**Kick-off: countertop cotton candy machine**

Families want to make cotton candy at home from ordinary white sugar, for birthdays and weekends. We will sell them a small mains machine for the kitchen worktop. It is a cheap product, bought as a gift, and cost comes first once it is safe. Plan for 100,000 a year.

**Use**
- One filling is a spoonful of about 10 g. It goes in by eye, so count on 2 g lying off to one side of the spinning head.
- Ready to spin within 6 minutes of switching on from cold.
- The opening over the bowl is at least 190 mm across, so that a stick can be wound inside it.
- Everything that touches sugar comes off by hand for washing in the sink, and goes back without careful lining up.
- Stray sugar and drips will fall into the middle of the machine. The base itself is only wiped.

**Limits**
- Without its cord, it fits a shelf space 310 mm square and 200 mm high.
- At most 1.5 kg with the cord.
- 230 V, 50 Hz, from an earthed CEE 7/7 socket, at most 600 W.

**Safety**
- With the head off, a child's test finger 8.6 mm thick reaches no live, glowing or moving part.
- It stands on a 10 degree slope, and doesn't walk across the table when running.
- The cord's anchorage holds a 60 N pull.
- If it overheats, the machine makes itself safe before any plastic gives way.

**The maker**
A small-appliance factory that moulds plastics and presses sheet metal. Its moulds open straight, with one side slide per tool at most. Assembly is by hand, without welding or glue.

**Design reasoning**

**What the sugar asks for**

Sugar melts at 160 to 186 °C and has to leave the head as a thin film, fast enough to be drawn into threads. I take a head 113 mm across at 3,500 rpm. Its edge moves at 366 rad/s × 0.0565 m = 21 m/s.

The 2 g of sugar lying to one side sets the mechanical load. At a radius of 40 mm it pulls with 0.002 × 0.040 × 366² = 11 N, turning with the head, 138 mm above the table. The spindle, its mounting and the feet all have to live with that.

**Heat that stays behind when the head is washed**

A heater built into the head would waste little heat, but about 2 A would have to cross slip rings at 3,500 rpm beside flying sugar, and the head could not go in the sink. So the heater stands still and the head is plain metal above it.

Two quartz tubes lie one on each side of the shaft, 11.5 mm below the dish. Each is 115 V and 240 W, and they are wired in series. One 480 W tube of the same length would carry twice the load on its 76 mm of glass and would still have to sit beside the shaft. With the 20 W motor the input is 2 × 240 + 20 = 500 W.

A bent reflector under the tubes sends heat upward, and the dish is black underneath. Dish and lid hold about 46 g of aluminium, so warming them by 165 K takes 46 × 0.9 × 165 = 6.8 kJ. I estimate that the dish takes up 170 W when everything is bright and 140 W once the guard has tinted. It needs about 120 W to stay hot and 15 to 20 W to melt sugar. That is enough while the guard is bright. Tinted, it leaves 5 W to spare at best, so if the test falls short, the guard must be more open or the tubes stronger.

**Spindle and lift-off head**

A belt drive would need two pulleys and another pair of bearings only to give a 1:1 ratio. The motor therefore hangs upright under a frame and drives the head directly. A turned drive shaft is fixed to the 5 mm motor shaft by a set screw, above a two-bladed fan.

The worst section is where the motor shaft's flats begin, 4 mm across. There the moment is 11 N × 56 mm = 0.6 N·m on about 10 mm³, or 60 MPa. The whirl estimated below magnifies it by 1 / (1 − (3,500/5,200)²) = 1.8, to about 110 MPa. The load turns with the shaft, so the bending doesn't reverse, and even mild steel yields only at 235 MPa.

The head could screw on, but the user would then have to hold the spindle to undo it. Instead its stem drops over a 6 mm spigot with a 2 mm cross pin. Crossed slots with flared mouths leave four pointed teeth, so the head finds the pin from almost any angle. The bore's play of 0.06 mm over 12.5 mm of full guidance lets the dish's edge rock by less than 0.3 mm either way.

The frame must be stiff, or the spindle will whirl. It is a 2 mm plate in PBT-GF30 V0 with six ribs. They are 6 mm deep at the outside and reach 16 mm at a ring round the motor. A rib's stiffness goes with the cube of its depth, so that is about 19 times more where the bending is greatest. I estimate the first whirl at about 5,200 rpm with the frame warm.

**The slit**

Dish and lid are pressed aluminium, 1 mm and 0.6 mm thick. Twelve raised seats in the dish hold the lid 0.2 mm away, and three rivets pass through three of them. Melt passes and grains stay. The flat ring of the floor alone holds π(35² − 20²) × 13.2 = 34 cm³ up to the rim, against about 12 cm³ for a spoonful.

**Keeping fingers out and plastic cool**

A drawn stainless shroud stands between the tubes and the plastic bowl. Across its 121 mm mouth lies a guard with slots 7.5 mm wide. The reflector's wings and the tube holders' roofs close the rest: 7.4 mm remains between guard and wing, about 7 mm between wing and shroud, and 5 mm round the bare spigot.

Air enters through 18 slots in the bottom cover, passes the motor and is blown up through the heater. A 130 °C thermostat on one tube holder opens the heater circuit if the air stops. A 192 °C fuse on the other cuts heater and motor for good. Unless the running fan throws them aside, drips through the reflector land on closed parts of the frame. Its openings have 3 mm dams, and a cap covers the motor's bearing.

**Bowl and rim**

The bowl's collar drops over the shroud with 0.8 mm of play. Three tabs turn under hooks on the frame, and a sprung finger on each clicks in. A push fit would be simpler, but winding a stick would work it loose. The clear rim stands 36 mm above the slit to catch threads and leans in to a mouth of 213 mm. Six barbs hold it under the bowl's lip.

**Tools for 100,000 a year**

Moulding suits the shell, cover, frame, bowl and rim. Windows over or under every hook, tab and barb let straight-opening tools form them. Only the shell uses the permitted slide, for its cord hole. The feet are pressed in silicone.

The shroud, dish and lid are drawn, and all the dish's holes are pierced at one stroke for balance. Holders, reflector, guard and fan are stamped from strip or sheet, with threads in drawn collars where screws need them. Only the drive shaft and stem are turned. They cost more than pressings, but they set how true the head runs.

Motor, tubes, switch, cut-outs, suppressor, cord, bushing and fasteners are bought.

**Putting it together**

The tubes, holders, guard and cut-outs go onto the reflector as one unit. Motor, fan and drive shaft go on the frame, then the heater unit. Switch and bushing snap into the shell. The frame drops in and the shroud over it, and six screws hold both. After wiring, the crimps push into sockets under the frame, and the cover with its feet closes the base. Bowl, rim and head follow by hand. Nothing is welded or glued.

**Check against the brief**

The reversed coupling and its catch, called for below, aren't yet in the model that follows, and they hold up release.

- Size: met, 277.5 × 260 × 180 mm in a space of 310 × 310 × 200 mm.
- Mass: met on paper. The nominal figure is 1 kg, and I estimate about 1.2 kg with the cord, of 1.5 kg allowed.
- Supply: met, 230 V with a CEE 7/7 plug, 500 W of at most 600 W.
- Ready in 6 minutes: to be tested, with a tinted guard as well as a new one.
- Spoonful of 10 g: met, 12 cm³ in a dish for 34 cm³. Uneven sugar: shaft stress is under half of yield; whirl, warm run-up and the motor's real speed are to be tested.
- Opening: met, 213 mm inside the bead against 190 mm.
- Washing: met for head, bowl and rim, without tools. Missed for the guard, which catches drips but needs a screwdriver, and for the shroud, which stays on the machine. A guard that lifted off would bare the tubes, so I ask the buyer whether both may be wiped in place. The reflector and frame catch drips too, beyond a cloth's reach, and still need a way to be cleaned. The head may need a nudge if a tooth lands right on the pin, and the bowl may turn freely by up to 80 degrees before its 20 degree locking twist.
- Spills: dams and cap are in place, but there is no shaft seal. To be tested.
- Test finger: missed at one point. The gaps toward live and glowing parts and the fan are 7.5 mm at the widest, to be confirmed with the probe. But the bare spigot stands 5.5 mm above the guard, and it turns if someone switches on with the head off. So the coupling must be reversed: a thin stem on the head, through a guard hole too small for the probe, into a socket beyond its reach. Finding the drive and shedding sugar have to be worked out.
- Slope: met. The nearest line between feet is 52 mm from the spindle, and 52 / tan 10° = 295 mm, above the whole machine.
- Walking: to be tested. The uneven load can lift a foot by more than the weight on it, so the feet are suction cups and need a smooth table. On cloth or rough wood they won't hold, so print beside the switch says that it runs only on a bare, smooth worktop, and the instructions must too. The buyer has yet to say whether that will do; if not, less of the load must reach the feet, for instance through a soft motor mount: with the whirl it comes to about 20 N, and even a 1.5 kg machine weighs only 15 N.
- Cord pull of 60 N: to be tested.
- Overheating: to be tested with the fan stopped, also with the thermostat bridged, since the PP bowl melts near 165 °C and the fuse waits for 192 °C at its holder. I expect about 100 °C at the thermostat in normal use, but the spread may pass 130 °C and trip it needlessly; it would then have to sit cooler.
- Cost: not costed; tools, parts and labour have to be priced.

Only its weight holds the head down. A knock could throw it off hot and spinning, so the coupling needs a sprung catch that yields to a firm pull and doesn't go slack in the heat between the tubes.

Two more weak spots stay open. Nothing regulates the head's temperature, which settles where heat in equals heat lost. Empty and under a bright guard, that could be 165 × 170/120 = 234 K above the room, close to the 260 °C limit of the lid's PTFE coat, so the heater needs a control. And if the rim is pushed fully to one side, its 0.8 mm of play uses up the barb's whole 0.8 mm catch there and only the others hold it; the barbs must reach further or the rim fit closer.

design.py (build123d, millimetres) builds the pieces and their assembly, and ends with product, the parts list, where each made piece names the folder of its shop programs. Its other words: bodies: what moves as one, the first standing still; joins: how the copies of a body hold; joints: a tree, each at 0 in the pose drawn; loose: taken away before the rest moves; cables: drawn only; order: each copy with the way it comes from, and how far; show: about six seconds of the product at work; set: formed after fitting; yearly: how many are made in a year; spec: the ratings, loads, sizes and flows of such a product; turn: leaves its place by turning. Part 1 of 2:

FILE: design.py
"""Countertop cotton candy machine. Round pieces are built about the spindle, at their heights over the table."""
import functools
import math

from build123d import *


UP, DOWN = (Align.CENTER, Align.CENTER, Align.MIN), (Align.CENTER, Align.CENTER, Align.MAX)
LEFT = Rot(0, 0, 180)
SIDES = (Location(), LEFT)

# Base shell and bottom cover
WALL, DRAFT = 2, 1
FLOOR_Z, SEAM_Z, LIP_Z, DECK_Z = 6, 15, 17, 71
SEAM_GAP = 0.4
DECK_OPENING_R = 72
FRONT_R, SIDE_R, DECK_R = 147.5, 101, 88.5  # the base's reach from the spindle at the seam, and at its top
FRONT_CURVE = [(FRONT_R, SEAM_Z), (FRONT_R - 0.4, 39.5), (DECK_R, DECK_Z)], 6  # conic: three corners (r, z), and its fullness
SIDE_CURVE = [(SIDE_R, SEAM_Z), (SIDE_R - 0.7, 53), (DECK_R, DECK_Z)], 1
BULGE = [1, 0.96, 0.84, 0.48, 0.13, 0, 0.01, 0.07, 0.09, 0.1]  # share of the front's reach, each 20 degrees from front to back
BASE_SECTIONS = 21
PAD_ROWS = [(0, 13, 13, 0), (1.2, 23, 17, 0.5), (3, 33, 21.5, 1.5), (6, 42.5, 26, 3), (9.5, 50, 29.5, 4.5),
            (13.5, 55, 31.5, 7), (18, 57, 32, 9.5)]  # switch pad: depth, half axes, shift uphill
SWITCH_AT = Pos(0, -127.5, 55.5) * Rot(32, 0, 0)
SWITCH_HOLE, KEYWAY_W, KEYWAY_R = 20, 2.2, 11  # standard keyed hole of a round rocker switch
BUSH_ANGLE, BUSH_R, BUSH_Z, BUSH_RISE = 18, 97.3, 49, 13
BUSH_AT = Rot(0, 0, BUSH_ANGLE) * Pos(BUSH_R, 0, BUSH_Z) * Rot(0, 90 - BUSH_RISE, 0) * Rot(0, 0, 90)
BUSH_HOLE, BUSH_FLATS, BUSH_SEAT_D = 12, 10.8, 16  # standard hole of a strain relief bushing for a 6 mm cord
BUSH_PANEL, BUSH_HEAD, BUSH_HEAD_T, BUSH_LENGTH = 2.4, 15, 6.4, 16
BOSS_D, PILOT_D, PILOT_L, CLEAR_D = 6.2, 2.3, 10, 3.4  # for 2.9 tapping screws
COVER_SCREWS = [(-52, -88, 50.5), (52, -88, 50.5), (-39, 67, 59), (39, 67, 59)]  # where boss and well meet
FRAME_BOSS_L, WELL_BORE = 8, 7
FEET = [(-74, -91), (74, -91), (-62, 52), (62, 52)]
FOOT_D = 33
FOOT_NECK_D, BUTTON_D, BUTTON_T = 8, 12, 2
VENTS, VENT_R, VENT_L, VENT_W = 18, 42, 30, 3

# Frame, with the bowl's bayonet
FRAME_R, FRAME_Z = 87.5, DECK_Z + WALL
SCREW_R, SCREW_ANGLES = 84, range(30, 360, 60)
RIB_ANGLES, RIB_H, RIB_T = range(30, 360, 60), 6, 1.4
MOTOR_RING_H, GUSSET_R = 16, 50
FRAME_PILOT_D = 2.5  # wider, for glass-filled plastic
AIR_R0, AIR_R1, AIR_HALF, AIR_ANGLES = 23.5, 40, 22, (60, 120, 240, 300)  # none lies under the heater seat's slots
LEAD_HOLE_R, LEAD_HOLE_ANGLES, LEAD_HOLE_D = 56, (15, 195), 12
DAM_H, CAP_ROOM_H, CAP_BORE = 3, 3.5, 7
CRIMP_R, CRIMP_ANGLES, CRIMP_D = 52, (-50, -130, 50), 5  # neutral, fused live and earth
SOCKET_D, SOCKET_L, SOCKET_SLIT = CRIMP_D - 0.2, 12, 1.6  # each crimp is pushed into a slit socket
SUPPRESSOR_SCREW, SUPPRESSOR_EAR_T = (-12, -55), 2
HOOKS, HOOK_HALF, TWIST = 3, 6, 20  # half the hook's width and the bowl's twist in degrees
HOOK_R0, HOOK_R1, HOOK_POST_T, HOOK_PLAY = 77.5, 82.4, 1.6, 0.25
WINDOW_R0, WINDOW_R1 = HOOK_R0 + HOOK_POST_T, HOOK_R1 + 0.7  # under each hook; the base shell's gate scar stands free in one
LEDGE_FROM, LEDGE_TO, STOP_FROM, STOP_TO = 36, 84, 10.3, 13  # degrees from a hook

# Bowl and splash rim
BOWL_WALL, BOWL_Z, BOWL_TOP, BOWL_LIP_R, BOWL_LIP_Z = 1.8, 76.5, 143.5, 126.7, 138.5
BOWL_LINE = [(84.5, BOWL_Z + BOWL_WALL / 2), (114.5, 96.5), (122, BOWL_TOP - BOWL_WALL / 2),
             (BOWL_LIP_R - 0.1, BOWL_TOP - BOWL_WALL / 2), (BOWL_LIP_R, BOWL_LIP_Z)]
COLLAR_R, COLLAR_BORE_R, COLLAR_BEND = 83.3, 75.8, 2
COLLAR_LINE = [(COLLAR_BORE_R - 1, 90), (COLLAR_R + BOWL_WALL / 2 - 0.2, 87), (COLLAR_R + BOWL_WALL / 2, BOWL_Z - 1)]
TAB_R, TAB_FROM, FINGER_W, DETENT_H = 80.2, -8, 1.9, 0.7  # bayonet tabs, each with a sprung finger
FINGER = [(-9, 0), (5.6, 0), (5.6, 0.9), (1.7, BOWL_WALL + DETENT_H), (1.1, BOWL_WALL + DETENT_H), (-0.4, BOWL_WALL), (-9, BOWL_WALL)]  # from the hook's far edge
HOOK_Z = BOWL_Z + BOWL_WALL + HOOK_PLAY
RIM_WALL, RIM_R, RIM_Z, HEIGHT, MOUTH_R, BEAD_R = 1.6, 130, 136.5, 180, 107.8, 1.1
RIM_LINE = [(RIM_R - RIM_WALL / 2, RIM_Z), (RIM_R - RIM_WALL / 2 - 0.1, BOWL_TOP + RIM_WALL / 2),
            (122.5, BOWL_TOP + RIM_WALL / 2), (118, 164), (MOUTH_R, HEIGHT - BEAD_R)]
BOWL_BENDS, RIM_BENDS = [59, 2, 2], [1.6, 2.5, 40]  # radii at the corners of the two middle lines
RIM_RIBS, RIM_RIB_ANGLE, RIM_RIB_W, RIM_RIB_DROP = 6, 12, 2, 4
BARB_R, BARB_Z, BARB_W = BOWL_LIP_R + BOWL_WALL / 2 - 0.8, BOWL_LIP_Z - 0.2, 4

# Shroud and heater
SHROUD_T, HEATER_T, GUARD_T, BEND_R = 0.5, 0.8, 1, 1
SHROUD_R, SHROUD_TOP, SHROUD_MOUTH_R, SHROUD_FOOT_R, EAR_W = 75, 124.5, 60.5, 77.2, 6.6
SHROUD_LINE = [(0, SHROUD_TOP - SHROUD_T / 2), (66, SHROUD_TOP - SHROUD_T / 2), (67.5, 118.5), (SHROUD_R - SHROUD_T / 2, 114),
               (SHROUD_R - SHROUD_T / 2, FRAME_Z + SHROUD_T / 2), (FRAME_R + 1, FRAME_Z + SHROUD_T / 2)]
SHROUD_STUD_Z = 79.5  # earth screw, under the bowl's collar
TUBE_Y, TUBE_Z, TUBE_D, GLASS_L, TUBE_PIN_X, CAP_HOLE = 19, 113.5, 10, 76, 55, 8.3
HOLDER_X, HOLDER_HALF, HOLDER_FOOT_X, HOLDER_FOOT_W, CORNER_R = 44, 44, 59.5, 10, 2
ROOF = [(47, HOLDER_HALF), (63, 16)]  # corners of the holder's top flange, which shuts the shroud's mouth over the terminals
HOLDER_SCREW = (55, HOLDER_HALF - HOLDER_FOOT_W / 2)
HOLDER_SCREWS = [(i * HOLDER_SCREW[0], j * HOLDER_SCREW[1]) for i in (-1, 1) for j in (-1, 1)]
THERMOSTAT_Y, THERMOSTAT_Z = 12, 85  # its screws, 24 apart; low in the fan's air, beside the feet
STUD_Y, STUD_Z = 24, 91  # earth screw on one holder, fuse clip on the other
FUSE_D, CLIP_T, CLIP_W, CLIP_REACH, CLIP_END = 5, 0.5, 6, 7, 3.5  # the clip's loop and its legs' end, from its screw
CLIP_GAP = 0.5  # left between the legs when the loop is tight on the fuse
SEAT_Z, SEAT_HALF, SEAT_X, WING_L, WING_ANGLE, WING_CORNER_R = 104, 22, 42, 36.5, 30, 12  # no finger passes between wing and guard or shroud
FLANGE_W, FLANGE_Z, SEAT_HOLE_Y, SEAT_HOLE_Z = 26, 94, 8, 98.5
AIR_SLOT_L, AIR_SLOT_W, AIR_SLOT_X, AIR_SLOT_Y, SPINDLE_HOLE = 24, 4, 24, 5, 16
GUARD_Z, GUARD_HALF, GUARD_X, GUARD_CORNER_R, GUARD_SCREW_X = 121.5, 36, 56, 8, 51
GUARD_SLOTS, GUARD_PITCH, GUARD_SLOT_W, GUARD_SLOT_X = 7, 9.5, 7.5, 43  # a slot lies over each tube
SCREW_D, THREAD_COLLAR_H = 3, 1  # M3, in collars drawn from the sheet
LOCK_T, TAG_T = 0.8, 0.6  # M3 lock washer and earth tag

# Drive
MOTOR_D, MOTOR_L, MOTOR_BOSS_D, MOTOR_SCREW_R, MOTOR_TAB_X = 38, 48, 13, 12.5, 13
MOTOR_SCREWS = [(MOTOR_SCREW_R * i, MOTOR_SCREW_R * j) for i, j in ((-1, 0), (1, 0), (0, -1), (0, 1))]
SHAFT_D, SHAFT_FLATS, SHAFT_TOP = 5, 4, 95  # the motor's shaft
FAN_Z, FAN_T, FAN_R, FAN_ARM_W, FAN_PLAY = 82, 0.8, 30, 12, 0.1
BLADE_ROOT, BLADE_L, BLADE_W, BLADE_ANGLE = 7.5, 18, 14, 35
HUB_D, HUB_Z, HUB_L, HUB_BORE_L, SET_SCREW_Z = 12, FAN_Z + FAN_T, 20, 14, 90
NECK_D, SPIGOT_D, SPIGOT_PLAY, SPIGOT_Z, SPIGOT_L = 9, 6, 0.06, 109, 19
STEM_Z, STEM_D, STEM_BORE_L, SLOT_W, SLOT_L, LEAD_IN, PIN_D = 110, 10, 20, 2.5, 5, 3.3, 2
PIN_Z = STEM_Z + SLOT_L - PIN_D / 2  # the head rests on the pin
CHAMFER, DRILL_POINT = 0.5, 118

# Spinning head
DISH_T, LID_T, MELT_GAP, GAP_SEATS = 1, 0.6, 0.2, 12
LID_Z, LID_R, FILL_R, RIVET_R, RIVET_ANGLES = 145, 54, 21, 49.5, (10, 130, 250)
RIVET_D, RIVET_HOLE, RIVET_HEAD_D = 3, 3.2, 5.5  # DIN 7338
DISH_R, DISH_Z, DISH_BOSS_Z, DISH_RIM_Z = 56.5, 130, 136.5, LID_Z - LID_T - MELT_GAP
DISH_LINE = [(0, DISH_BOSS_Z - DISH_T / 2), (10, DISH_BOSS_Z - DISH_T / 2), (20, DISH_Z + DISH_T / 2), (35, DISH_Z + DISH_T / 2),
             (44, DISH_RIM_Z - DISH_T / 2), (LID_R + 0.7, DISH_RIM_Z - DISH_T / 2), (DISH_R + 2, LID_Z + 1.5)]
LID_LINE = [(0, 148.2), (22.2, 148.2), (23, 152), (38.5, LID_Z - LID_T / 2), (LID_R + 4, LID_Z - LID_T / 2)]
WASHER_T, HEAD_LOCK_T = 1, 0.9
NUT_Z = DISH_BOSS_Z + WASHER_T + HEAD_LOCK_T
SHOULDER_Z = DISH_BOSS_Z - DISH_T - WASHER_T
KEY_D, KEY_FLATS, KEY_TOP, STUD_D, STUD_PITCH, STEM_TOP = 5.2, 4.2, DISH_BOSS_Z + 0.4, 4, 0.7, NUT_Z + 4.3  # the key ends inside the upper washer

# Cord
CORD_D, LEAD_D = 6, 2
TIE_AT, TIE_R = Pos(157, 109, 14) * Rot(0, 0, 35), 12.5
PLUG_AT, PLUG_L = Pos(330, 155, 19.75) * Rot(0, -90, 0), 62


def strip(line, t, radius):
    """The section of a wall t thick along a middle line with rounded corners."""
    with BuildSketch() as section:
        with BuildLine():
            FilletPolyline(*line, radius=radius)
        trace(line_width=t)
    return section.sketch


def spun(line, t, radius):
    """A round wall t thick, from its middle line (r, z)."""
    with BuildPart() as wall:
        with BuildSketch(Plane.XZ):
            add(strip(line, t, radius))
        revolve(axis=Axis.Z)
    return wall.part


def sector(r0, r1, a0, a1):
    """A piece of a ring between two radii and two angles."""
    with BuildSketch() as piece:
        Circle(r1)
        Circle(r0, mode=Mode.SUBTRACT)
        Polygon((0, 0), *polar(2 * r1, (a0, a1)), align=None, mode=Mode.INTERSECT)
    return piece.sketch


def two_flats(d, across):
    """A circle with two flats that face along x."""
    with BuildSketch() as shape:
        Circle(d / 2)
        Rectangle(across, d, mode=Mode.INTERSECT)
    return shape.sketch


def polar(r, angles):
    return [(r * math.cos(math.radians(a)), r * math.sin(math.radians(a))) for a in angles]


def outline(z, front, side):
    """The egg-shaped outline of the base at one height."""
    shares = BULGE[::-1] + BULGE[1:-1]
    points = [(*polar(side + (front - side) * share, [90 + 360 * k / len(shares)])[0], z) for k, share in enumerate(shares)]
    return Face(Wire([Edge.make_spline(points, periodic=True, parameters=list(range(len(points) + 1)))]))


def band(z0, inset0, z1, inset1):
    """A drafted slab that lies so far inside the seam's outline at two heights."""
    return loft([outline(z, FRONT_R - inset, SIDE_R - inset) for z, inset in ((z0, inset0), (z1, inset1))], mode=Mode.PRIVATE)


def reach(curve, z, inset):
    """The radius of an upright curve at height z, for a skin that lies so far inside it."""
    at = curve.intersect(Axis((0, z, 0), (1, 0, 0))).vertex()
    return at.X - inset / curve.tangent_at(at.center()).Y


@functools.cache
def base_body(inset):
    """The solid base with its switch pad, so far inside the outer skin."""
    front, side = (Edge.make_bezier(*corners, weights=[1, fullness, 1]) for corners, fullness in (FRONT_CURVE, SIDE_CURVE))
    heights = [round((front @ (k / (BASE_SECTIONS - 1))).Y, 3) for k in range(BASE_SECTIONS)]
    with BuildPart() as body:
        loft([outline(z, reach(front, z, inset), reach(side, z, inset)) for z in heights])
        if inset:
            split(bisect_by=Plane.XY.offset(DECK_Z - inset), keep=Keep.BOTTOM)
        for depth, across, along, shift in PAD_ROWS:
            with BuildSketch(Plane(SWITCH_AT * Pos(0, shift, -depth - inset))):
                Ellipse(across - inset * depth / 16, along - inset * depth / 16)
        loft()
    return body.part


def bushing_hole():
    """Square to the seat and true to size at its inner edge, where both barbs catch."""
    with BuildPart() as hole:
        with BuildSketch(Plane(BUSH_AT).offset(-BUSH_PANEL)) as edge:
            add(two_flats(BUSH_HOLE, BUSH_FLATS))
        extrude(amount=4)
        extrude(edge.sketch, amount=4, dir=polar(1, [BUSH_ANGLE])[0], both=True)  # under the head its lower side runs level, with the mould's slide
    return hole.part


def make_base_shell():
    with BuildPart() as shell:
        add(base_body(0))
        with Locations(BUSH_AT):
            Cone(BUSH_SEAT_D / 2 + WALL, BUSH_SEAT_D / 2, WALL, align=DOWN)  # flat seat for the bushing
        add(base_body(WALL), mode=Mode.SUBTRACT)
        add(band(SEAM_Z - 1, 0.85, LIP_Z, 0.95), mode=Mode.SUBTRACT)  # rebate for the cover's lip
        with BuildPart():  # screw bosses
            for x, y, z in COVER_SCREWS + [(x, y, DECK_Z - FRAME_BOSS_L) for x, y in polar(SCREW_R, SCREW_ANGLES)]:
                with BuildSketch(Plane((x, y, z))):
                    Circle(BOSS_D / 2)
                extrude(amount=DECK_Z - z, taper=-DRAFT)
            add(base_body(WALL / 2), mode=Mode.INTERSECT)
        with Locations(*COVER_SCREWS, *[Pos(x, y, DECK_Z) * Rot(180, 0, 0) for x, y in polar(SCREW_R, SCREW_ANGLES)]):
            Cone(PILOT_D / 2 + 0.08, PILOT_D / 2 - 0.1, PILOT_L, align=UP, mode=Mode.SUBTRACT)
        with Locations((0, 0, DECK_Z)):
            Cylinder(DECK_OPENING_R, 2 * WALL, mode=Mode.SUBTRACT)
        with Locations(SWITCH_AT):
            Cylinder(SWITCH_HOLE / 2, 8, mode=Mode.SUBTRACT)
            Box(KEYWAY_W, KEYWAY_R, 8, align=(Align.CENTER, Align.MIN, Align.CENTER), mode=Mode.SUBTRACT)
        add(bushing_hole(), mode=Mode.SUBTRACT)
    return shell.part


def screw_wells(grow):
    """The wells that take the bottom cover's screws up to the shell, so much larger than their bore."""
    with BuildPart() as wells:
        for x, y, z in COVER_SCREWS:
            top = z - WALL + grow
            with BuildSketch(Plane((x, y, top))):
                Circle(WELL_BORE / 2 + 0.8 * grow)
            extrude(amount=FLOOR_Z - top, taper=-DRAFT)
    return wells.part


def make_bottom_cover():
    with BuildPart() as cover:
        add(band(FLOOR_Z, 1.2, SEAM_Z - SEAM_GAP, 0))
        fillet(cover.edges().sort_by(Axis.Z)[0], 2.5)
        add(band(SEAM_Z - SEAM_GAP, 1.15, LIP_Z, 1.2))  # lip
        add(band(FLOOR_Z + WALL, 3.1, LIP_Z + 1, 1.9), mode=Mode.SUBTRACT)
        add(screw_wells(WALL))
        fillet(cover.edges().filter_by_position(Axis.Z, FLOOR_Z + WALL - 0.01, FLOOR_Z + WALL + 0.01), WALL / 2)
        add(screw_wells(0), mode=Mode.SUBTRACT)
        with BuildSketch(Plane.XY.offset(FLOOR_Z)):
            with PolarLocations(VENT_R, VENTS):
                SlotOverall(VENT_L, VENT_W)
            with Locations(*FEET):
                Circle(FOOT_NECK_D / 2)
        extrude(amount=WALL, mode=Mode.SUBTRACT)
        with Locations(*COVER_SCREWS):
            Cylinder(CLEAR_D / 2, WALL, align=DOWN, mode=Mode.SUBTRACT)
    return cover.part


def make_foot():
    r, neck, top = FOOT_D / 2, FOOT_NECK_D / 2, FLOOR_Z + WALL
    with BuildPart() as foot:
        with BuildSketch(Plane.XZ):
            with BuildLine():
                Polyline((r - 1.5, 0), (r, 0), (r, 0.8), (7, 4.5), (6.5, FLOOR_Z), (neck, FLOOR_Z), (neck, top),
                         (BUTTON_D / 2, top), (BUTTON_D / 2, top + BUTTON_T), (neck - 1, top + 3 * BUTTON_T), (0, top + 3 * BUTTON_T), (0, 2.5))
                TangentArc((0, 2.5), (r - 1.5, 0), tangent=(1, 0))
            make_face()
        revolve(axis=Axis.Z)
    return foot.part


def hook_windows():
    """The room under each bayonet hook, open to the frame's underside."""
    with BuildPart() as windows:
        with BuildSketch(Plane.XY.offset(DECK_Z)):
            with PolarLocations(0, HOOKS):
                add(sector(WINDOW_R0, WINDOW_R1, -HOOK_HALF - 0.5, HOOK_HALF + 0.5))
        extrude(amount=HOOK_Z - DECK_Z, taper=2 * DRAFT)
    return windows.part


def frame_openings():
    """The windows for the air and the holes for the leads."""
    with BuildSketch(Plane.XY.offset(DECK_Z)) as openings:
        for angle in AIR_ANGLES:
            add(sector(AIR_R0, AIR_R1, angle - AIR_HALF, angle + AIR_HALF))
        with Locations(*polar(LEAD_HOLE_R, LEAD_HOLE_ANGLES)):
            Circle(LEAD_HOLE_D / 2)
    return openings.sketch

def make_frame():
    ring_r, hub_r = math.hypot(*HOLDER_SCREW), MOTOR_D / 2 + 1.5
    with BuildPart() as frame:
        with Locations((0, 0, DECK_Z)):
            Cylinder(FRAME_R, WALL, align=UP)
        chamfer(frame.edges().sort_by(Axis.Z)[-1], 0.5)
        for r, depth in ((ring_r, RIB_H), (hub_r, MOTOR_RING_H)):  # ribs, bosses and sockets below
            with BuildSketch(Plane.XZ):
                with Locations((r, DECK_Z)):
                    Trapezoid(RIB_T, depth, 90 - DRAFT, rotation=180, align=(Align.CENTER, Align.MIN))
            revolve(axis=Axis.Z)
        with BuildSketch(Plane.XY.offset(DECK_Z)):
            with PolarLocations((ring_r + hub_r) / 2, len(RIB_ANGLES), RIB_ANGLES[0]):
                Rectangle(ring_r - hub_r, RIB_T)
        extrude(amount=-MOTOR_RING_H, taper=DRAFT)
        with BuildSketch(Plane.XZ):  # the ribs' sloping lower edge
            with Locations((0, DECK_Z)):
                Polygon((hub_r + RIB_T, -MOTOR_RING_H), (FRAME_R, -MOTOR_RING_H), (FRAME_R, -RIB_H), (GUSSET_R, -RIB_H), align=None)
        revolve(axis=Axis.Z, mode=Mode.SUBTRACT)
        with BuildSketch(Plane.XY.offset(DECK_Z)):
            with Locations(*HOLDER_SCREWS, SUPPRESSOR_SCREW):
                Circle(BOSS_D / 2 + 0.2)
        extrude(amount=-FRAME_BOSS_L, taper=DRAFT)
        with BuildSketch(Plane.XY.offset(DECK_Z)):
            with Locations(*polar(CRIMP_R, CRIMP_ANGLES)):
                Circle(SOCKET_D / 2 + RIB_T)
                with PolarLocations(0, 2, 0, 180):
                    Rectangle(2 * SOCKET_D, SOCKET_SLIT, mode=Mode.SUBTRACT)
        extrude(amount=-SOCKET_L, taper=DRAFT)
        for r0, r1, a0, a1, top in ((HOOK_R1 + 0.4, COLLAR_R + BOWL_WALL, LEDGE_FROM, LEDGE_TO, BOWL_Z),  # ledge under the bowl
                                    (HOOK_R0 + WALL, HOOK_R1, STOP_FROM, STOP_TO, HOOK_Z),  # stop
                                    (HOOK_R0, HOOK_R1, -HOOK_HALF, HOOK_HALF, HOOK_Z + WALL)):  # hook
            with BuildSketch(Plane.XY.offset(FRAME_Z)):
                with PolarLocations(0, HOOKS):
                    add(sector(r0, r1, a0, a1))
            extrude(amount=top - FRAME_Z, taper=DRAFT)
        add(hook_windows(), mode=Mode.SUBTRACT)
        with BuildSketch(Plane.XY.offset(FRAME_Z)):  # dams and cap
            add(frame_openings())
            offset(amount=RIB_T)
            Circle(MOTOR_BOSS_D / 2 + WALL)
        extrude(amount=DAM_H)
        extrude(frame_openings(), amount=WALL + DAM_H, taper=-DRAFT, mode=Mode.SUBTRACT)
        with Locations((0, 0, DECK_Z)):
            Cone(MOTOR_BOSS_D / 2 + 0.2, MOTOR_BOSS_D / 2 + 0.1, CAP_ROOM_H, align=UP, mode=Mode.SUBTRACT)
            Cylinder(CAP_BORE / 2, WALL + DAM_H, align=UP, mode=Mode.SUBTRACT)
            with Locations(*polar(SCREW_R, SCREW_ANGLES), *MOTOR_SCREWS):
                Cylinder(CLEAR_D / 2, WALL, align=UP, mode=Mode.SUBTRACT)
            with Locations(*polar(CRIMP_R, CRIMP_ANGLES)):
                Cylinder(SOCKET_D / 2, SOCKET_L, align=DOWN, mode=Mode.SUBTRACT)
        with Locations(*[(x, y, FRAME_Z) for x, y in HOLDER_SCREWS], Pos(*SUPPRESSOR_SCREW, FRAME_Z - 1.5 - PILOT_L) * Rot(180, 0, 0)):
            Cone(FRAME_PILOT_D / 2 - 0.09, FRAME_PILOT_D / 2 + 0.09, PILOT_L, align=DOWN, mode=Mode.SUBTRACT)
    return frame.part

def tab_windows():
    """The room over each bayonet tab, open through the top of the bowl's collar."""
    with BuildPart() as windows:
        with BuildSketch(Plane.XY.offset(BOWL_Z + 0.5)):
            with PolarLocations(0, HOOKS):
                add(sector(TAB_R - 0.4, COLLAR_R + 0.1, TAB_FROM - 0.5, STOP_FROM + 0.5))
        extrude(amount=COLLAR_LINE[0][1] + WALL - BOWL_Z, taper=-DRAFT)
    return windows.part


def make_bowl():
    with BuildPart() as bowl:
        add(spun(BOWL_LINE, BOWL_WALL, BOWL_BENDS))
        add(spun(COLLAR_LINE, BOWL_WALL, COLLAR_BEND))
        split(bisect_by=Plane.XY.offset(BOWL_Z))
        fillet(bowl.edges().filter_by(GeomType.CIRCLE).filter_by_position(Axis.Z, BOWL_Z + 1, BOWL_Z + 4), BOWL_WALL / 3)
        Cylinder(COLLAR_BORE_R, BOWL_TOP, align=UP, mode=Mode.SUBTRACT)
        add(tab_windows(), mode=Mode.SUBTRACT)
        with BuildSketch(Plane.XY.offset(BOWL_Z)):
            with PolarLocations(0, HOOKS):
                add(sector(TAB_R, COLLAR_R + BOWL_WALL / 2, TAB_FROM, 0))
        extrude(amount=BOWL_WALL)
        for k in range(HOOKS):  # each finger's ramp clicks behind its hook as its tip meets the stop
            with BuildSketch(Plane.YZ.rotated((0, 0, HOOK_HALF + k * 360 / HOOKS)).offset(TAB_R - 0.1)):
                with Locations((0, BOWL_Z)):
                    Polygon(*FINGER, align=None)
            extrude(amount=FINGER_W)
    return bowl.part


def barb_windows():
    """The room over each barb, open through the splash rim's flange."""
    with BuildPart() as windows:
        with BuildSketch(Plane.XY.offset(BARB_Z)):
            with PolarLocations(BARB_R - 0.2, RIM_RIBS, RIM_RIB_ANGLE):
                Rectangle(RIM_R - RIM_WALL - BARB_R + 0.3, BARB_W + 0.4, align=(Align.MIN, Align.CENTER))
        extrude(amount=BOWL_TOP + 2 * RIM_WALL - BARB_Z, taper=-DRAFT)
    return windows.part


def make_splash_rim():
    with BuildPart() as rim:
        add(spun(RIM_LINE, RIM_WALL, RIM_BENDS))
        with Locations((0, 0, HEIGHT - BEAD_R)):
            Torus(MOUTH_R, BEAD_R)
        with BuildSketch(Plane.XY.offset(RIM_Z)) as ribs:
            with PolarLocations(RIM_R - 0.35, RIM_RIBS, RIM_RIB_ANGLE):
                Rectangle(2.3, RIM_RIB_W)
        extrude(amount=BOWL_TOP - RIM_Z, taper=DRAFT)
        extrude(ribs.sketch, amount=-RIM_RIB_DROP, taper=3 * DRAFT)
        for k in range(RIM_RIBS):  # barbs under the bowl's lip; a thumb on the rib frees each
            with BuildSketch(Plane.XZ.rotated((0, 0, RIM_RIB_ANGLE + k * 360 / RIM_RIBS))):
                root = RIM_R - RIM_WALL
                Polygon((BARB_R, BARB_Z), (BARB_R, BARB_Z - 0.4), (root - 0.2, RIM_Z), (root + 0.5, RIM_Z), (root + 0.5, BARB_Z), align=None)
            extrude(amount=BARB_W / 2, both=True)
        add(barb_windows(), mode=Mode.SUBTRACT)
    return rim.part


def shroud_form():
    return spun(SHROUD_LINE, SHROUD_T, 3.5 * SHROUD_T)


def make_shroud():
    with BuildPart() as shroud:
        add(shroud_form())
        with BuildSketch(Plane.XY.offset(FRAME_Z)):
            Circle(SHROUD_FOOT_R)
            with PolarLocations(SCREW_R - EAR_W, len(SCREW_ANGLES), SCREW_ANGLES[0]):
                SlotCenterToCenter(2 * EAR_W, EAR_W)
            with Locations(*polar(SCREW_R, SCREW_ANGLES)):
                Circle(CLEAR_D / 2, mode=Mode.SUBTRACT)
            Circle(SHROUD_MOUTH_R, mode=Mode.SUBTRACT)
        extrude(amount=SHROUD_TOP, mode=Mode.INTERSECT)
        with Locations((0, SHROUD_R, SHROUD_STUD_Z)):
            Cylinder(CLEAR_D / 2, 4, rotation=(90, 0, 0), mode=Mode.SUBTRACT)  # earth screw
    return shroud.part


def on_holder(y, z, out=0.0):
    """A place on the outer face of the right-hand tube holder: z points outward, x down."""
    return Pos(HOLDER_X + HEATER_T + out, y, z) * Rot(0, 90, 0)


def make_tube_holder():
    x, low, high = HOLDER_X + HEATER_T / 2, FRAME_Z + HEATER_T / 2, GUARD_Z - HEATER_T / 2
    (x0, y0), (x1, y1) = ROOF
    with BuildPart() as holder:
        with BuildSketch(Plane.XZ):
            add(strip([(HOLDER_FOOT_X, low), (x, low), (x, high), (x1, high)], HEATER_T, BEND_R + HEATER_T / 2))
        extrude(amount=HOLDER_HALF, both=True)
        with Locations((x, 0, FRAME_Z)):
            Box(HOLDER_X, 2 * (HOLDER_HALF - HOLDER_FOOT_W), HEATER_T + BEND_R, align=UP, mode=Mode.SUBTRACT)
        with BuildSketch(Plane.XY.offset(GUARD_Z)):
            Polygon((x0, y0), (x1, y1), (x1, y0), align=None)
            mirror(about=Plane.XZ)
        extrude(amount=-HEATER_T, mode=Mode.SUBTRACT)
        fillet(holder.edges().filter_by(Axis.Z).filter_by_position(Axis.X, x0 - 0.1, x1 + 0.1), CORNER_R)
        with BuildSketch(Plane.YZ.offset(HOLDER_X)):
            with Locations((-TUBE_Y, TUBE_Z), (TUBE_Y, TUBE_Z)):
                Circle(CAP_HOLE / 2)
            with Locations((-SEAT_HOLE_Y, SEAT_HOLE_Z), (SEAT_HOLE_Y, SEAT_HOLE_Z), (STUD_Y, STUD_Z)):
                Circle(CLEAR_D / 2)
        extrude(amount=HEATER_T, mode=Mode.SUBTRACT)
        with Locations(*[(HOLDER_SCREW[0], j * HOLDER_SCREW[1], low) for j in (-1, 1)]):
            Cylinder(CLEAR_D / 2, 2, mode=Mode.SUBTRACT)
        with Locations((GUARD_SCREW_X, 0, GUARD_Z), on_holder(-THERMOSTAT_Y, THERMOSTAT_Z), on_holder(THERMOSTAT_Y, THERMOSTAT_Z)):
            Cylinder((SCREW_D + HEATER_T) / 2, HEATER_T + THREAD_COLLAR_H, align=DOWN)
            Cylinder(SCREW_D / 2, HEATER_T + THREAD_COLLAR_H, align=DOWN, mode=Mode.SUBTRACT)
    return holder.part


def make_heater_seat():  # the reflector
    x, z = HOLDER_X - HEATER_T / 2, SEAT_Z + HEATER_T / 2
    out, up = polar(WING_L, [WING_ANGLE])[0]
    with BuildPart() as seat:
        with BuildSketch(Plane.YZ):
            add(strip([(-SEAT_HALF - out, z + up), (-SEAT_HALF, z), (SEAT_HALF, z), (SEAT_HALF + out, z + up)], HEATER_T, BEND_R + HEATER_T / 2))
        extrude(amount=SEAT_X, both=True)
        with BuildSketch(Plane.XZ):
            add(strip([(-x, FLANGE_Z), (-x, z), (x, z), (x, FLANGE_Z)], HEATER_T, BEND_R + HEATER_T / 2))
        extrude(amount=FLANGE_W / 2, both=True)
        for end, radius in ((z + up, WING_CORNER_R), (FLANGE_Z, CORNER_R)):
            fillet(seat.edges().filter_by(lambda e: abs(e.length - HEATER_T) < 0.01 and abs(e.center().Z - end) < 0.01), radius)
        with BuildSketch(Plane.XY.offset(SEAT_Z)):
            Circle(SPINDLE_HOLE / 2)
            with GridLocations(2 * AIR_SLOT_X, 2 * AIR_SLOT_Y, 2, 2):
                SlotOverall(AIR_SLOT_L, AIR_SLOT_W)
        extrude(amount=HEATER_T, mode=Mode.SUBTRACT)
        with Locations(*[side * on_holder(y, SEAT_HOLE_Z, -HEATER_T) for side in SIDES for y in (-SEAT_HOLE_Y, SEAT_HOLE_Y)]):
            Cylinder((SCREW_D + HEATER_T) / 2, HEATER_T + THREAD_COLLAR_H, align=DOWN)
            Cylinder(SCREW_D / 2, HEATER_T + THREAD_COLLAR_H, align=DOWN, mode=Mode.SUBTRACT)
    return seat.part


def guard_slots():
    """From x, to x and y of the guard's slots on the +x side; the inner ones end short of the spindle."""
    rows = [(k - (GUARD_SLOTS - 1) / 2) * GUARD_PITCH for k in range(GUARD_SLOTS)]
    return [(SPINDLE_HOLE / 2 + 2 if abs(y) < TUBE_Y else 1, GUARD_SLOT_X, y) for y in rows]


def make_guard():
    with BuildPart() as guard:
        with BuildSketch(Plane.XY.offset(GUARD_Z)):
            RectangleRounded(2 * GUARD_X, 2 * GUARD_HALF, GUARD_CORNER_R)
            for x0, x1, y in guard_slots():
                with Locations((-(x0 + x1) / 2, y), ((x0 + x1) / 2, y)):
                    RectangleRounded(x1 - x0, GUARD_SLOT_W, 1, mode=Mode.SUBTRACT)
            with Locations((-GUARD_SCREW_X, 0), (GUARD_SCREW_X, 0)):
                Circle(CLEAR_D / 2, mode=Mode.SUBTRACT)
            Circle(SPINDLE_HOLE / 2, mode=Mode.SUBTRACT)
        extrude(amount=GUARD_T)
    return guard.part


def make_fan():
    z = FAN_Z + FAN_T / 2
    out, up = polar(BLADE_W, [BLADE_ANGLE])[0]
    with BuildPart() as fan:
        with Locations((0, 0, FAN_Z)):
            Box(2 * FAN_R, FAN_ARM_W, FAN_T, align=UP)
        for side in (1, -1):
            with BuildSketch(Plane.YZ.offset(side * FAN_R)):
                add(strip([(0, z), (-side * BLADE_ROOT, z), (-side * (BLADE_ROOT + out), z + up)], FAN_T, BEND_R + FAN_T / 2))
            extrude(amount=-side * BLADE_L)
        fillet(fan.edges().filter_by(lambda e: abs(e.length - FAN_T) < 0.01 and e.center().Z > z + 5), CORNER_R)
        with BuildSketch(Plane.XY.offset(FAN_Z)):
            add(two_flats(SHAFT_D + FAN_PLAY, SHAFT_FLATS + FAN_PLAY))
        extrude(amount=FAN_T, mode=Mode.SUBTRACT)
    return fan.part


def blind_bore(d, z, length):
    """A reamed bore that runs up from z, with the drilled hole's end and point beyond it."""
    r, end = (d - 0.2) / 2, z + length + 1
    with BuildPart() as bore:
        with BuildSketch(Plane.XZ):
            Polygon((0, z), (d / 2 + CHAMFER, z), (d / 2, z + CHAMFER), (d / 2, z + length), (r, z + length), (r, end),
                    (0, end + r / math.tan(math.radians(DRILL_POINT / 2))), align=None)
        revolve(axis=Axis.Z)
    return bore.part


def make_drive_shaft():
    with BuildPart() as shaft:
        for d, top in ((HUB_D, HUB_Z + HUB_L), (NECK_D, SPIGOT_Z), (SPIGOT_D - SPIGOT_PLAY, SPIGOT_Z + SPIGOT_L)):
            with Locations((0, 0, HUB_Z)):
                Cylinder(d / 2, top - HUB_Z, align=UP)
        chamfer([face.outer_wire().edge() for face in shaft.faces().filter_by(Plane.XY)], CHAMFER)
        add(blind_bore(SHAFT_D, HUB_Z, HUB_BORE_L), mode=Mode.SUBTRACT)
        with Locations(Pos(0, 0, SET_SCREW_Z) * Rot(0, 90, 0)):
            Cylinder(1.5, HUB_D, align=UP, mode=Mode.SUBTRACT)  # M3
        with Locations(Pos(0, 0, PIN_Z) * Rot(0, 90, 0)):
            Cylinder(PIN_D / 2, HUB_D, mode=Mode.SUBTRACT)
    return shaft.part


def make_stem():
    with BuildPart() as stem:
        with Locations((0, 0, STEM_Z)):
            Cylinder(STEM_D / 2, SHOULDER_Z - STEM_Z, align=UP)
        chamfer(stem.edges().filter_by(GeomType.CIRCLE), CHAMFER)
        with BuildSketch(Plane.XY.offset(SHOULDER_Z)):
            add(two_flats(KEY_D, KEY_FLATS))  # drives the dish
        extrude(amount=KEY_TOP - SHOULDER_Z)
        with Locations((0, 0, KEY_TOP)):
            Cylinder(STUD_D / 2, STEM_TOP - KEY_TOP, align=UP)  # M4
        chamfer(stem.edges().sort_by(Axis.Z)[-1], CHAMFER)
        add(blind_bore(SPIGOT_D, STEM_Z, STEM_BORE_L), mode=Mode.SUBTRACT)
        for plane in (Plane.XZ, Plane.YZ):
            with BuildSketch(plane):
                with Locations((0, STEM_Z)):
                    Rectangle(SLOT_W, SLOT_L, align=(Align.CENTER, Align.MIN))
                    Polygon((-LEAD_IN, 0), (LEAD_IN, 0), (0, LEAD_IN), align=None)
            extrude(amount=STEM_D, both=True, mode=Mode.SUBTRACT)
    return stem.part


def dish_form():
    with BuildPart() as form:
        add(spun(DISH_LINE, DISH_T, 2.5 * DISH_T))
        for z, mode in ((DISH_RIM_Z, Mode.ADD), (DISH_RIM_Z - DISH_T, Mode.SUBTRACT)):  # coined seats that hold the melt gap
            with Locations((0, 0, z)):
                with PolarLocations(RIVET_R, GAP_SEATS, RIVET_ANGLES[0]):
                    Cone(3.6, 3, MELT_GAP, align=UP, mode=mode)
    return form.part


def make_dish():  # its underside is black
    with BuildPart() as dish:
        add(dish_form())
        Cylinder(DISH_R, HEIGHT, align=UP, mode=Mode.INTERSECT)
        with BuildSketch(Plane.XY.offset(DISH_Z)):
            add(two_flats(KEY_D + 0.1, KEY_FLATS + 0.1))
            with Locations(*polar(RIVET_R, RIVET_ANGLES)):
                Circle(RIVET_HOLE / 2)
        extrude(amount=LID_Z - DISH_Z, mode=Mode.SUBTRACT)
    return dish.part


def lid_form():
    return spun(LID_LINE, LID_T, 2.5 * LID_T)


def make_lid():
    with BuildPart() as lid:
        add(lid_form())
        Cylinder(LID_R, HEIGHT, align=UP, mode=Mode.INTERSECT)
        with BuildSketch(Plane.XY.offset(DISH_Z)):
            Circle(FILL_R)
            with Locations(*polar(RIVET_R, RIVET_ANGLES)):
                Circle(RIVET_HOLE / 2)
        extrude(amount=HEIGHT - DISH_Z, mode=Mode.SUBTRACT)
    return lid.part


# Bought parts
def make_motor():
    with BuildPart() as motor:
        Cylinder(MOTOR_D / 2, MOTOR_L, align=DOWN)
        fillet(motor.edges().filter_by(GeomType.CIRCLE), 1.5)
        Cylinder(MOTOR_BOSS_D / 2, 3, align=UP)
        with Locations((0, 0, -MOTOR_L)):
            Cylinder(MOTOR_BOSS_D / 2, 3, align=DOWN)
            with PolarLocations(MOTOR_TAB_X, 3, 0, 270):
                Box(0.5, 4.8, 6, align=DOWN)  # neutral, earth and live tabs
        Cylinder(SHAFT_D / 2 + 0.03, 2 * MOTOR_L - 4, mode=Mode.SUBTRACT)
        with Locations(*MOTOR_SCREWS):
            Cylinder(1.5, 6, align=DOWN, mode=Mode.SUBTRACT)  # M3
    return motor.part


def make_motor_shaft():
    with BuildPart() as shaft:
        with Locations((0, 0, FAN_Z - DECK_Z)):
            Cylinder(SHAFT_D / 2, FAN_Z - DECK_Z + MOTOR_L - 2, align=DOWN)
        with BuildSketch(Plane.XY.offset(FAN_Z - DECK_Z)):
            add(two_flats(SHAFT_D, SHAFT_FLATS))
        extrude(amount=SHAFT_TOP - FAN_Z)
    return shaft.part


def make_quartz_tube():
    with BuildPart() as tube:
        Cylinder(TUBE_D / 2, GLASS_L)
        Cylinder(TUBE_D / 2 - 1, GLASS_L, mode=Mode.SUBTRACT)
    return tube.part


def make_heating_coil():
    with BuildPart() as coil:
        Cylinder(TUBE_D / 2 - 1.5, GLASS_L)
    return coil.part


def make_tube_caps():
    with BuildPart() as caps:
        with Locations((0, 0, HOLDER_X - 0.5)):
            Cylinder(TUBE_D / 2 + 1.5, 9, align=DOWN)
        with Locations((0, 0, GLASS_L / 2)):
            Cylinder(TUBE_D / 2, 9, align=DOWN, mode=Mode.SUBTRACT)
            Cylinder(CAP_HOLE / 2 - 0.15, 10, align=UP)
            Cylinder(1.5, TUBE_PIN_X - GLASS_L / 2, align=UP)  # terminal, in a glass-fibre sleeve
        mirror(about=Plane.XY)
    return caps.part

def make_thermostat():
    with BuildPart() as thermostat:
        with BuildSketch():
            SlotOverall(32, 8)
            Circle(9.7)
            with Locations((-THERMOSTAT_Y, 0), (THERMOSTAT_Y, 0)):
                Circle(1.7, mode=Mode.SUBTRACT)
        extrude(amount=0.8)
        Cylinder(7.5, 11, align=UP)
        with Locations((-6, 0, 11), (6, 0, 11)):
            Box(0.8, 6.3, 9, align=UP)  # tabs
    return thermostat.part


def make_thermal_fuse():
    with BuildPart() as fuse:
        Cylinder(FUSE_D / 2, 30)  # the sleeve covers its body and both crimped splices
        Cylinder(0.5, 34)
    return fuse.part


def make_suppressor():
    with BuildPart() as suppressor:
        with Locations((17, 0)):
            Box(24, 12, 20, align=DOWN)
        fillet(suppressor.edges().filter_by(Axis.Z), 1)
        Box(11, 8, SUPPRESSOR_EAR_T, align=DOWN)
        Cylinder(CLEAR_D / 2, SUPPRESSOR_EAR_T, align=DOWN, mode=Mode.SUBTRACT)
    return suppressor.part


def make_fuse_clip():
    r, knee_r, low, high = (FUSE_D + CLIP_T) / 2, 1.5 * CLIP_T, CLIP_T / 2, 1.5 * CLIP_T + CLIP_GAP  # to the middle of the band
    fall = math.degrees(math.asin((low + r - high - knee_r) / (r + knee_r)))
    with BuildPart() as clip:
        with BuildSketch(Plane.XZ):
            with BuildLine():
                Line((CLIP_END, low), (-CLIP_REACH, low))
                loop = CenterArc((-CLIP_REACH, low + r), r, -90, -270 - fall)
                knee = JernArc(loop @ 1, loop % 1, knee_r, 90 + fall)
                Line(knee @ 1, (CLIP_END, high))
            trace(line_width=CLIP_T)
        extrude(amount=CLIP_W / 2, both=True)
        Cylinder(CLEAR_D / 2, 4, mode=Mode.SUBTRACT)
    return clip.part


def make_earth_tag():
    with BuildPart() as tag:
        with BuildSketch():
            Circle(3)
            Rectangle(6, 2.4, align=(Align.MIN, Align.CENTER))
            Circle(CLEAR_D / 2, mode=Mode.SUBTRACT)
        extrude(amount=TAG_T)
        with BuildSketch(Plane.YZ.offset(4.5)):
            with Locations((0, 1.7)):
                Circle(1.7)
                Circle(LEAD_D / 2, mode=Mode.SUBTRACT)
        extrude(amount=4.5)
    return tag.part


def make_crimp():
    with BuildPart() as crimp:
        Cylinder(4, 9, align=DOWN)
        Cylinder(CRIMP_D / 2, 9, align=UP)
        fillet(crimp.edges().sort_by(Axis.Z)[-1], 2)
        with Locations((0, 0, -1)):
            Cylinder(3.4, 8, align=DOWN, mode=Mode.SUBTRACT)
    return crimp.part


def make_switch():
    r = SWITCH_HOLE / 2 - 0.15
    with BuildPart() as body:
        Cylinder(11.5, 2, align=UP)
        fillet(body.edges().group_by(Axis.Z)[-1], 1)
        Cylinder(r, 14, align=DOWN)
        with BuildSketch(Plane.XZ):
            Polygon((r - 1, -0.8), (r - 1, -13), (r - 0.2, -13), (r + 0.9, -3), (r, -0.8), align=None)  # sprung wing, which bears on the panel's back edge
            mirror(about=Plane.YZ)
        extrude(amount=2, both=True)
        Box(KEYWAY_W - 0.2, KEYWAY_R - 0.2, 12, align=(Align.CENTER, Align.MIN, Align.MAX))  # key
        Sphere(8.5, mode=Mode.SUBTRACT)
        with Locations(*[(0, y, -14) for y in (-5.5, 0, 5.5)]):
            Box(4.8, 0.8, 8, align=DOWN)
    return body.part


def make_rocker():
    with BuildPart() as rocker:
        Sphere(8.3)
        with BuildSketch(Plane.YZ):
            Polygon((-9, -4), (9, -4), (9, 3.8), (0, 2.2), (-9, 3.8), align=None)
        extrude(amount=9, both=True, mode=Mode.INTERSECT)
    return rocker.part

def make_bushing():
    tail, corner = BUSH_LENGTH - BUSH_HEAD_T, CORD_D / 2 - 0.01
    with BuildPart() as bushing:
        Cylinder(BUSH_HOLE / 2 - 0.1, BUSH_PANEL + 0.1, align=DOWN)
        with Locations((0, 0, -tail)):
            Cone(BUSH_HOLE / 2 - 0.9, BUSH_HOLE / 2 + 0.5, tail - BUSH_PANEL - 0.1, align=UP)  # snaps behind the panel
        Box(2 * BUSH_HOLE, BUSH_FLATS - 0.2, 2 * BUSH_LENGTH, mode=Mode.INTERSECT)
        with BuildSketch():
            Circle(BUSH_HEAD / 2)
            Rectangle(BUSH_HEAD, BUSH_FLATS + 2.4, mode=Mode.INTERSECT)
        extrude(amount=BUSH_HEAD_T)
        fillet(bushing.faces().sort_by(Axis.Z)[-1].edges(), 0.8)
        with BuildSketch(Plane.XY.offset(-tail)):
            RectangleRounded(CORD_D, CORD_D, corner)
        extrude(amount=BUSH_LENGTH, mode=Mode.SUBTRACT)
        for y, z in ((0.5, -tail), (-0.5, -0.35 * tail), (0.5, 0.4 * BUSH_HEAD_T)):
            with BuildSketch(Plane.XY.offset(z)):
                with Locations((0, y)):
                    RectangleRounded(CORD_D, CORD_D, corner)
            extrude(amount=0.4 * tail, mode=Mode.SUBTRACT)  # what stays between are the ridges that bend and grip the cord
        with Locations((0, 0, -tail)):
            Box(2 * BUSH_HOLE, 0.3, tail, align=UP, mode=Mode.SUBTRACT)  # split between the halves
        Box(BUSH_HEAD, 0.3, BUSH_HEAD_T, align=(Align.MAX, Align.CENTER, Align.MIN), mode=Mode.SUBTRACT)  # the other side is the hinge
    return bushing.part


def make_plug():  # CEE 7/7
    with BuildPart() as plug:
        with BuildSketch():
            Circle(18.4)
            with Locations((0, -20), (0, 20)):
                Rectangle(9, 9.6, mode=Mode.SUBTRACT)  # channels for the socket's earth clips
            with Locations((-18.4, 0), (18.4, 0)):
                Rectangle(5, 5.4, mode=Mode.SUBTRACT)
            with Locations((0, 10)):
                Circle(2.6, mode=Mode.SUBTRACT)  # for a French socket's earth pin
        extrude(amount=17.5)
        with Locations((0, 0, 17.5)):
            Cylinder(19.75, 4, align=UP)
        with Locations((0, 0, 21.5)):
            Cone(19.75, 9, 16.5, align=UP)
        with Locations((0, 0, PLUG_L)):
            Cone(6.5, 4.5, 24, align=DOWN)
    return plug.part


def make_plug_contacts():
    with BuildPart() as contacts:
        with Locations((-9.5, 0), (9.5, 0)):
            Cylinder(2.4, 19, align=DOWN)
        fillet(contacts.edges().group_by(Axis.Z)[0], 1.7)
        with Locations((0, -15.6, 1), (0, 15.6, 1)):
            Box(5, 0.8, 16.5, align=UP)
    return contacts.part


def make_pan_screw(d, length, point):
    with BuildPart() as screw:
        Cylinder(2.75, 2.4, align=UP)
        fillet(screw.edges().sort_by(Axis.Z)[-1], 1.2)
        Cylinder(d / 2, length, align=DOWN)
        chamfer(screw.edges().sort_by(Axis.Z)[0], point)
        with Locations((0, 0, 2.4)):
            Box(2.8, 0.7, 2.4, mode=Mode.SUBTRACT)
            Box(0.7, 2.8, 2.4, mode=Mode.SUBTRACT)
    return screw.part


def make_nut():
    with BuildPart() as nut:
        with BuildSketch():
            RegularPolygon(2.75, 6, major_radius=False)
            Circle(1.5, mode=Mode.SUBTRACT)
        extrude(amount=2.4)
    return nut.part


def make_cap_nut():
    with BuildPart() as nut:
        with BuildSketch():
            RegularPolygon(3.5, 6, major_radius=False)
        extrude(amount=3.2)
        Cylinder(3.3, 8, align=UP)
        fillet(nut.edges().sort_by(Axis.Z)[-1], 3.1)
        Cylinder(STUD_D / 2, 5.5, align=UP, mode=Mode.SUBTRACT)
    return nut.part


def make_ring(d, bore, length):
    with BuildPart() as ring:
        Cylinder(d / 2, length, align=UP)
        Cylinder(bore / 2, length, align=UP, mode=Mode.SUBTRACT)
    return ring.part


def make_set_screw():
    with BuildPart() as screw:
        Cylinder(1.5, 4, align=DOWN)
        with BuildSketch():
            RegularPolygon(0.75, 6, major_radius=False)
        extrude(amount=-1.5, mode=Mode.SUBTRACT)
    return screw.part


def make_rivet(grip):
    with BuildPart() as rivet:
        Cylinder(RIVET_HEAD_D / 2, 1, align=UP)
        fillet(rivet.edges().sort_by(Axis.Z)[-1], 0.4)
        Cylinder(RIVET_D / 2, grip, align=DOWN)
        with Locations((0, 0, -grip)):
            Cylinder(2.3, 1, align=DOWN)  # the tail as set
    return rivet.part


TUBES = [Pos(0, y, TUBE_Z) * Rot(0, 90, 0) for y in (-TUBE_Y, TUBE_Y)]
THERMOSTAT_AT = on_holder(0, THERMOSTAT_Z) * Rot(0, 0, 90)
CLIP_AT = LEFT * on_holder(STUD_Y, STUD_Z) * Rot(0, 0, 180)
FUSE_AT = CLIP_AT * Pos(-CLIP_REACH, 0, CLIP_T + FUSE_D / 2) * Rot(90, 0, 0)
SHROUD_STUD = Pos(0, SHROUD_R, SHROUD_STUD_Z) * Rot(90, 0, 0) * Rot(0, 0, 90)
TAGS = [on_holder(STUD_Y, STUD_Z), SHROUD_STUD * Pos(0, 0, SHROUD_T + 0.05)]
BEHIND = Pos(0, 0, -HEATER_T) * Rot(180, 0, 0)
CLIP_NUT, EARTH_NUTS = CLIP_AT * BEHIND, [TAGS[0] * BEHIND, TAGS[1] * Pos(0, 0, TAG_T)]
CRIMPS = [(x, y, DECK_Z - SOCKET_L) for x, y in polar(CRIMP_R, CRIMP_ANGLES)]
SUPPRESSOR_AT = Pos(*SUPPRESSOR_SCREW, DECK_Z - FRAME_BOSS_L)

if __name__ == "__main__":
    tapping, screw, nut = make_pan_screw(2.9, 9.5, 1.1), make_pan_screw(3, 6, 0.3), make_nut()
    tube, coil, caps = make_quartz_tube(), make_heating_coil(), make_tube_caps()
    holder, foot, tag, crimp = make_tube_holder(), make_foot(), make_earth_tag(), make_crimp()
    head_rivet, washer = make_rivet(LID_T + DISH_T), make_ring(15, 5.3, WASHER_T)
    lock, on_lock = make_ring(6.2, 3.1, LOCK_T), Pos(0, 0, LOCK_T)
    assembly = Compound(children=[
        make_base_shell(),  # Base shell-1
        make_bottom_cover(),  # Bottom cover-1
        *[Pos(x, y) * foot for x, y in FEET],  # Foot
        make_frame(),  # Frame-1
        make_shroud(),  # Shroud-1
        make_bowl(),  # Bowl-1
        make_splash_rim(),  # Splash rim-1
        *[side * holder for side in SIDES],  # Tube holder
        make_heater_seat(),  # Heater seat-1
        make_guard(),  # Guard-1
        *[place * tube for place in TUBES],  # Quartz tube
        *[place * coil for place in TUBES],  # Heating coil
        *[place * caps for place in TUBES],  # Tube caps
        Pos(0, 0, DECK_Z) * make_motor(),  # Motor-1
        Pos(0, 0, DECK_Z) * make_motor_shaft(),  # Motor shaft-1
        make_fan(),  # Fan-1
        make_drive_shaft(),  # Drive shaft-1
        Pos(HUB_D / 2, 0, SET_SCREW_Z) * Rot(0, 90, 0) * make_set_screw(),  # Set screw-1
        Pos(-STEM_D / 2, 0, PIN_Z) * Rot(0, 90, 0) * make_ring(PIN_D, 1.2, STEM_D),  # Cross pin-1
        make_stem(),  # Stem-1
        Pos(0, 0, SHOULDER_Z) * washer,  # Lower washer-1
        make_dish(),  # Dish-1
        make_lid(),  # Lid-1
        *[Pos(x, y, LID_Z) * head_rivet for x, y in polar(RIVET_R, RIVET_ANGLES)],  # Head rivet
        Pos(0, 0, DISH_BOSS_Z) * washer,  # Upper washer-1
        Pos(0, 0, DISH_BOSS_Z + WASHER_T) * make_ring(7.6, 4.1, HEAD_LOCK_T),  # Head lock washer-1
        Pos(0, 0, NUT_Z) * make_cap_nut(),  # Cap nut-1
        SWITCH_AT * make_switch(),  # Switch-1
        SWITCH_AT * Rot(-10, 0, 0) * make_rocker(),  # Rocker-1
        BUSH_AT * Rot(0, 0, 90) * make_bushing(),  # Bushing-1
        PLUG_AT * make_plug(),  # Plug-1
        PLUG_AT * make_plug_contacts(),  # Plug contacts-1
        THERMOSTAT_AT * make_thermostat(),  # Thermostat-1
        FUSE_AT * make_thermal_fuse(),  # Thermal fuse-1
        CLIP_AT * make_fuse_clip(),  # Fuse clip-1
        *[place * tag for place in TAGS],  # Earth tag
        *[Pos(at) * crimp for at in CRIMPS],  # Crimp
        SUPPRESSOR_AT * make_suppressor(),  # Suppressor-1
        SUPPRESSOR_AT * Pos(0, 0, -SUPPRESSOR_EAR_T) * Rot(180, 0, 0) * tapping,  # Suppressor screw-1
        *[side * Pos(GUARD_SCREW_X, 0, GUARD_Z + GUARD_T) * screw for side in SIDES],  # Guard screw
        *[side * on_holder(y, SEAT_HOLE_Z) * screw for side in SIDES for y in (-SEAT_HOLE_Y, SEAT_HOLE_Y)],  # Seat screw
        *[Pos(x, y, FRAME_Z + SHROUD_T) * tapping for x, y in polar(SCREW_R, SCREW_ANGLES)],  # Frame screw
        *[Pos(x, y, FRAME_Z + HEATER_T) * tapping for x, y in HOLDER_SCREWS],  # Holder screw
        *[Pos(x, y, z - WALL) * Rot(180, 0, 0) * tapping for x, y, z in COVER_SCREWS],  # Cover screw
        *[Pos(x, y, FRAME_Z) * screw for x, y in MOTOR_SCREWS],  # Motor screw
        *[on_holder(y, THERMOSTAT_Z, 0.8) * screw for y in (-THERMOSTAT_Y, THERMOSTAT_Y)],  # Thermostat screw
        CLIP_AT * Pos(0, 0, 2 * CLIP_T + CLIP_GAP) * screw,  # Clip screw-1
        CLIP_NUT * on_lock * nut,  # Clip nut-1
        *[place * screw for place in (TAGS[0] * Pos(0, 0, TAG_T), SHROUD_STUD * Rot(180, 0, 0))],  # Earth screw
        *[place * on_lock * nut for place in EARTH_NUTS],  # Earth nut
        *[place * lock for place in (CLIP_NUT, *EARTH_NUTS)],  # Lock washer
    ])


def point(place, *at):
    return tuple((place * Pos(*at)).position)


def way(place):
    return tuple(Plane(place).z_dir)


def cable(d, finish, *points):
    """A smooth cable through points on the base."""
    ways = [(Vector(points[min(k + 1, len(points) - 1)]) - Vector(points[max(k - 1, 0)])).normalized() for k in range(len(points))]
    return {"d": d, "finish": finish, "through": [["base", list(p), list(w)] for p, w in zip(points, ways)]}


def lead(colour, *points, cover="glass-braided silicone"):
    return cable(LEAD_D, f"{colour} {cover}", *points)


def under(crimp):
    """Where the leads gather below a crimp's mouth."""
    return (*crimp[:2], crimp[2] - 12)


def copies(name, count):
    return [f"{name}-{k + 1}" for k in range(count)]


def put(names, direction=None, travel=30):
    step = {"put": [names] if isinstance(names, str) else names}
    return {**step, "from": list(direction), "travel": travel} if direction else step


def made(name, material, finish, **more):
    return {name: {"folder": name.lower().replace(" ", "_"), "material": material, "finish": finish, **more}}


def stainless(name, grams, **more):
    return {"bought": f"{name}, stainless", "material": "stainless steel", "finish": "stainless steel", "grams": grams, **more}


def thread(male, d, pitch, start, end):
    return {"male": male, "d": d, "pitch": pitch, "from": start, "to": end}


ABOVE, BELOW, RIGHT_SIDE, LEFT_SIDE, BACK, FRONT = (0, 0, 1), (0, 0, -1), (1, 0, 0), (-1, 0, 0), (0, 1, 0), (0, -1, 0)
PINK, HOT_COVER = "#e68ad8 plastic", "glass fibre"
MOTOR = "brushed permanent-magnet motor 230 V 20 W, 3500 rpm anticlockwise, with built-in rectifier and thermal protector, four mounting holes, 38 x 48"
HEATER = "quartz heating tube 115 V 240 W, 10 x 87, with ceramic caps and sleeved terminals"
SWITCH = "illuminated on-off rocker switch, round, 20 mm keyed, 230 V lamp, 10 A 250 V"
PLUG = "European mains plug CEE 7/7, 10 A, 1.2 m cord H03VV-F 3 x 0.75 mm2"

# Wiring: live > switch > thermal fuse > motor, and > thermostat > both tubes in series; all return to neutral.
# Motor, heater and shroud each have an earth lead of their own; the suppressor lies across the motor's supply
# The leads come with insulated push-on receptacles crimped to their ends
CORD_END = point(BUSH_AT, 0, 0, -18)
SUPPLY, LOAD, LAMP = (point(SWITCH_AT, 0, y, -21) for y in (5.5, 0, -5.5))  # the rocker's lamp lies between its middle tab and the neutral one
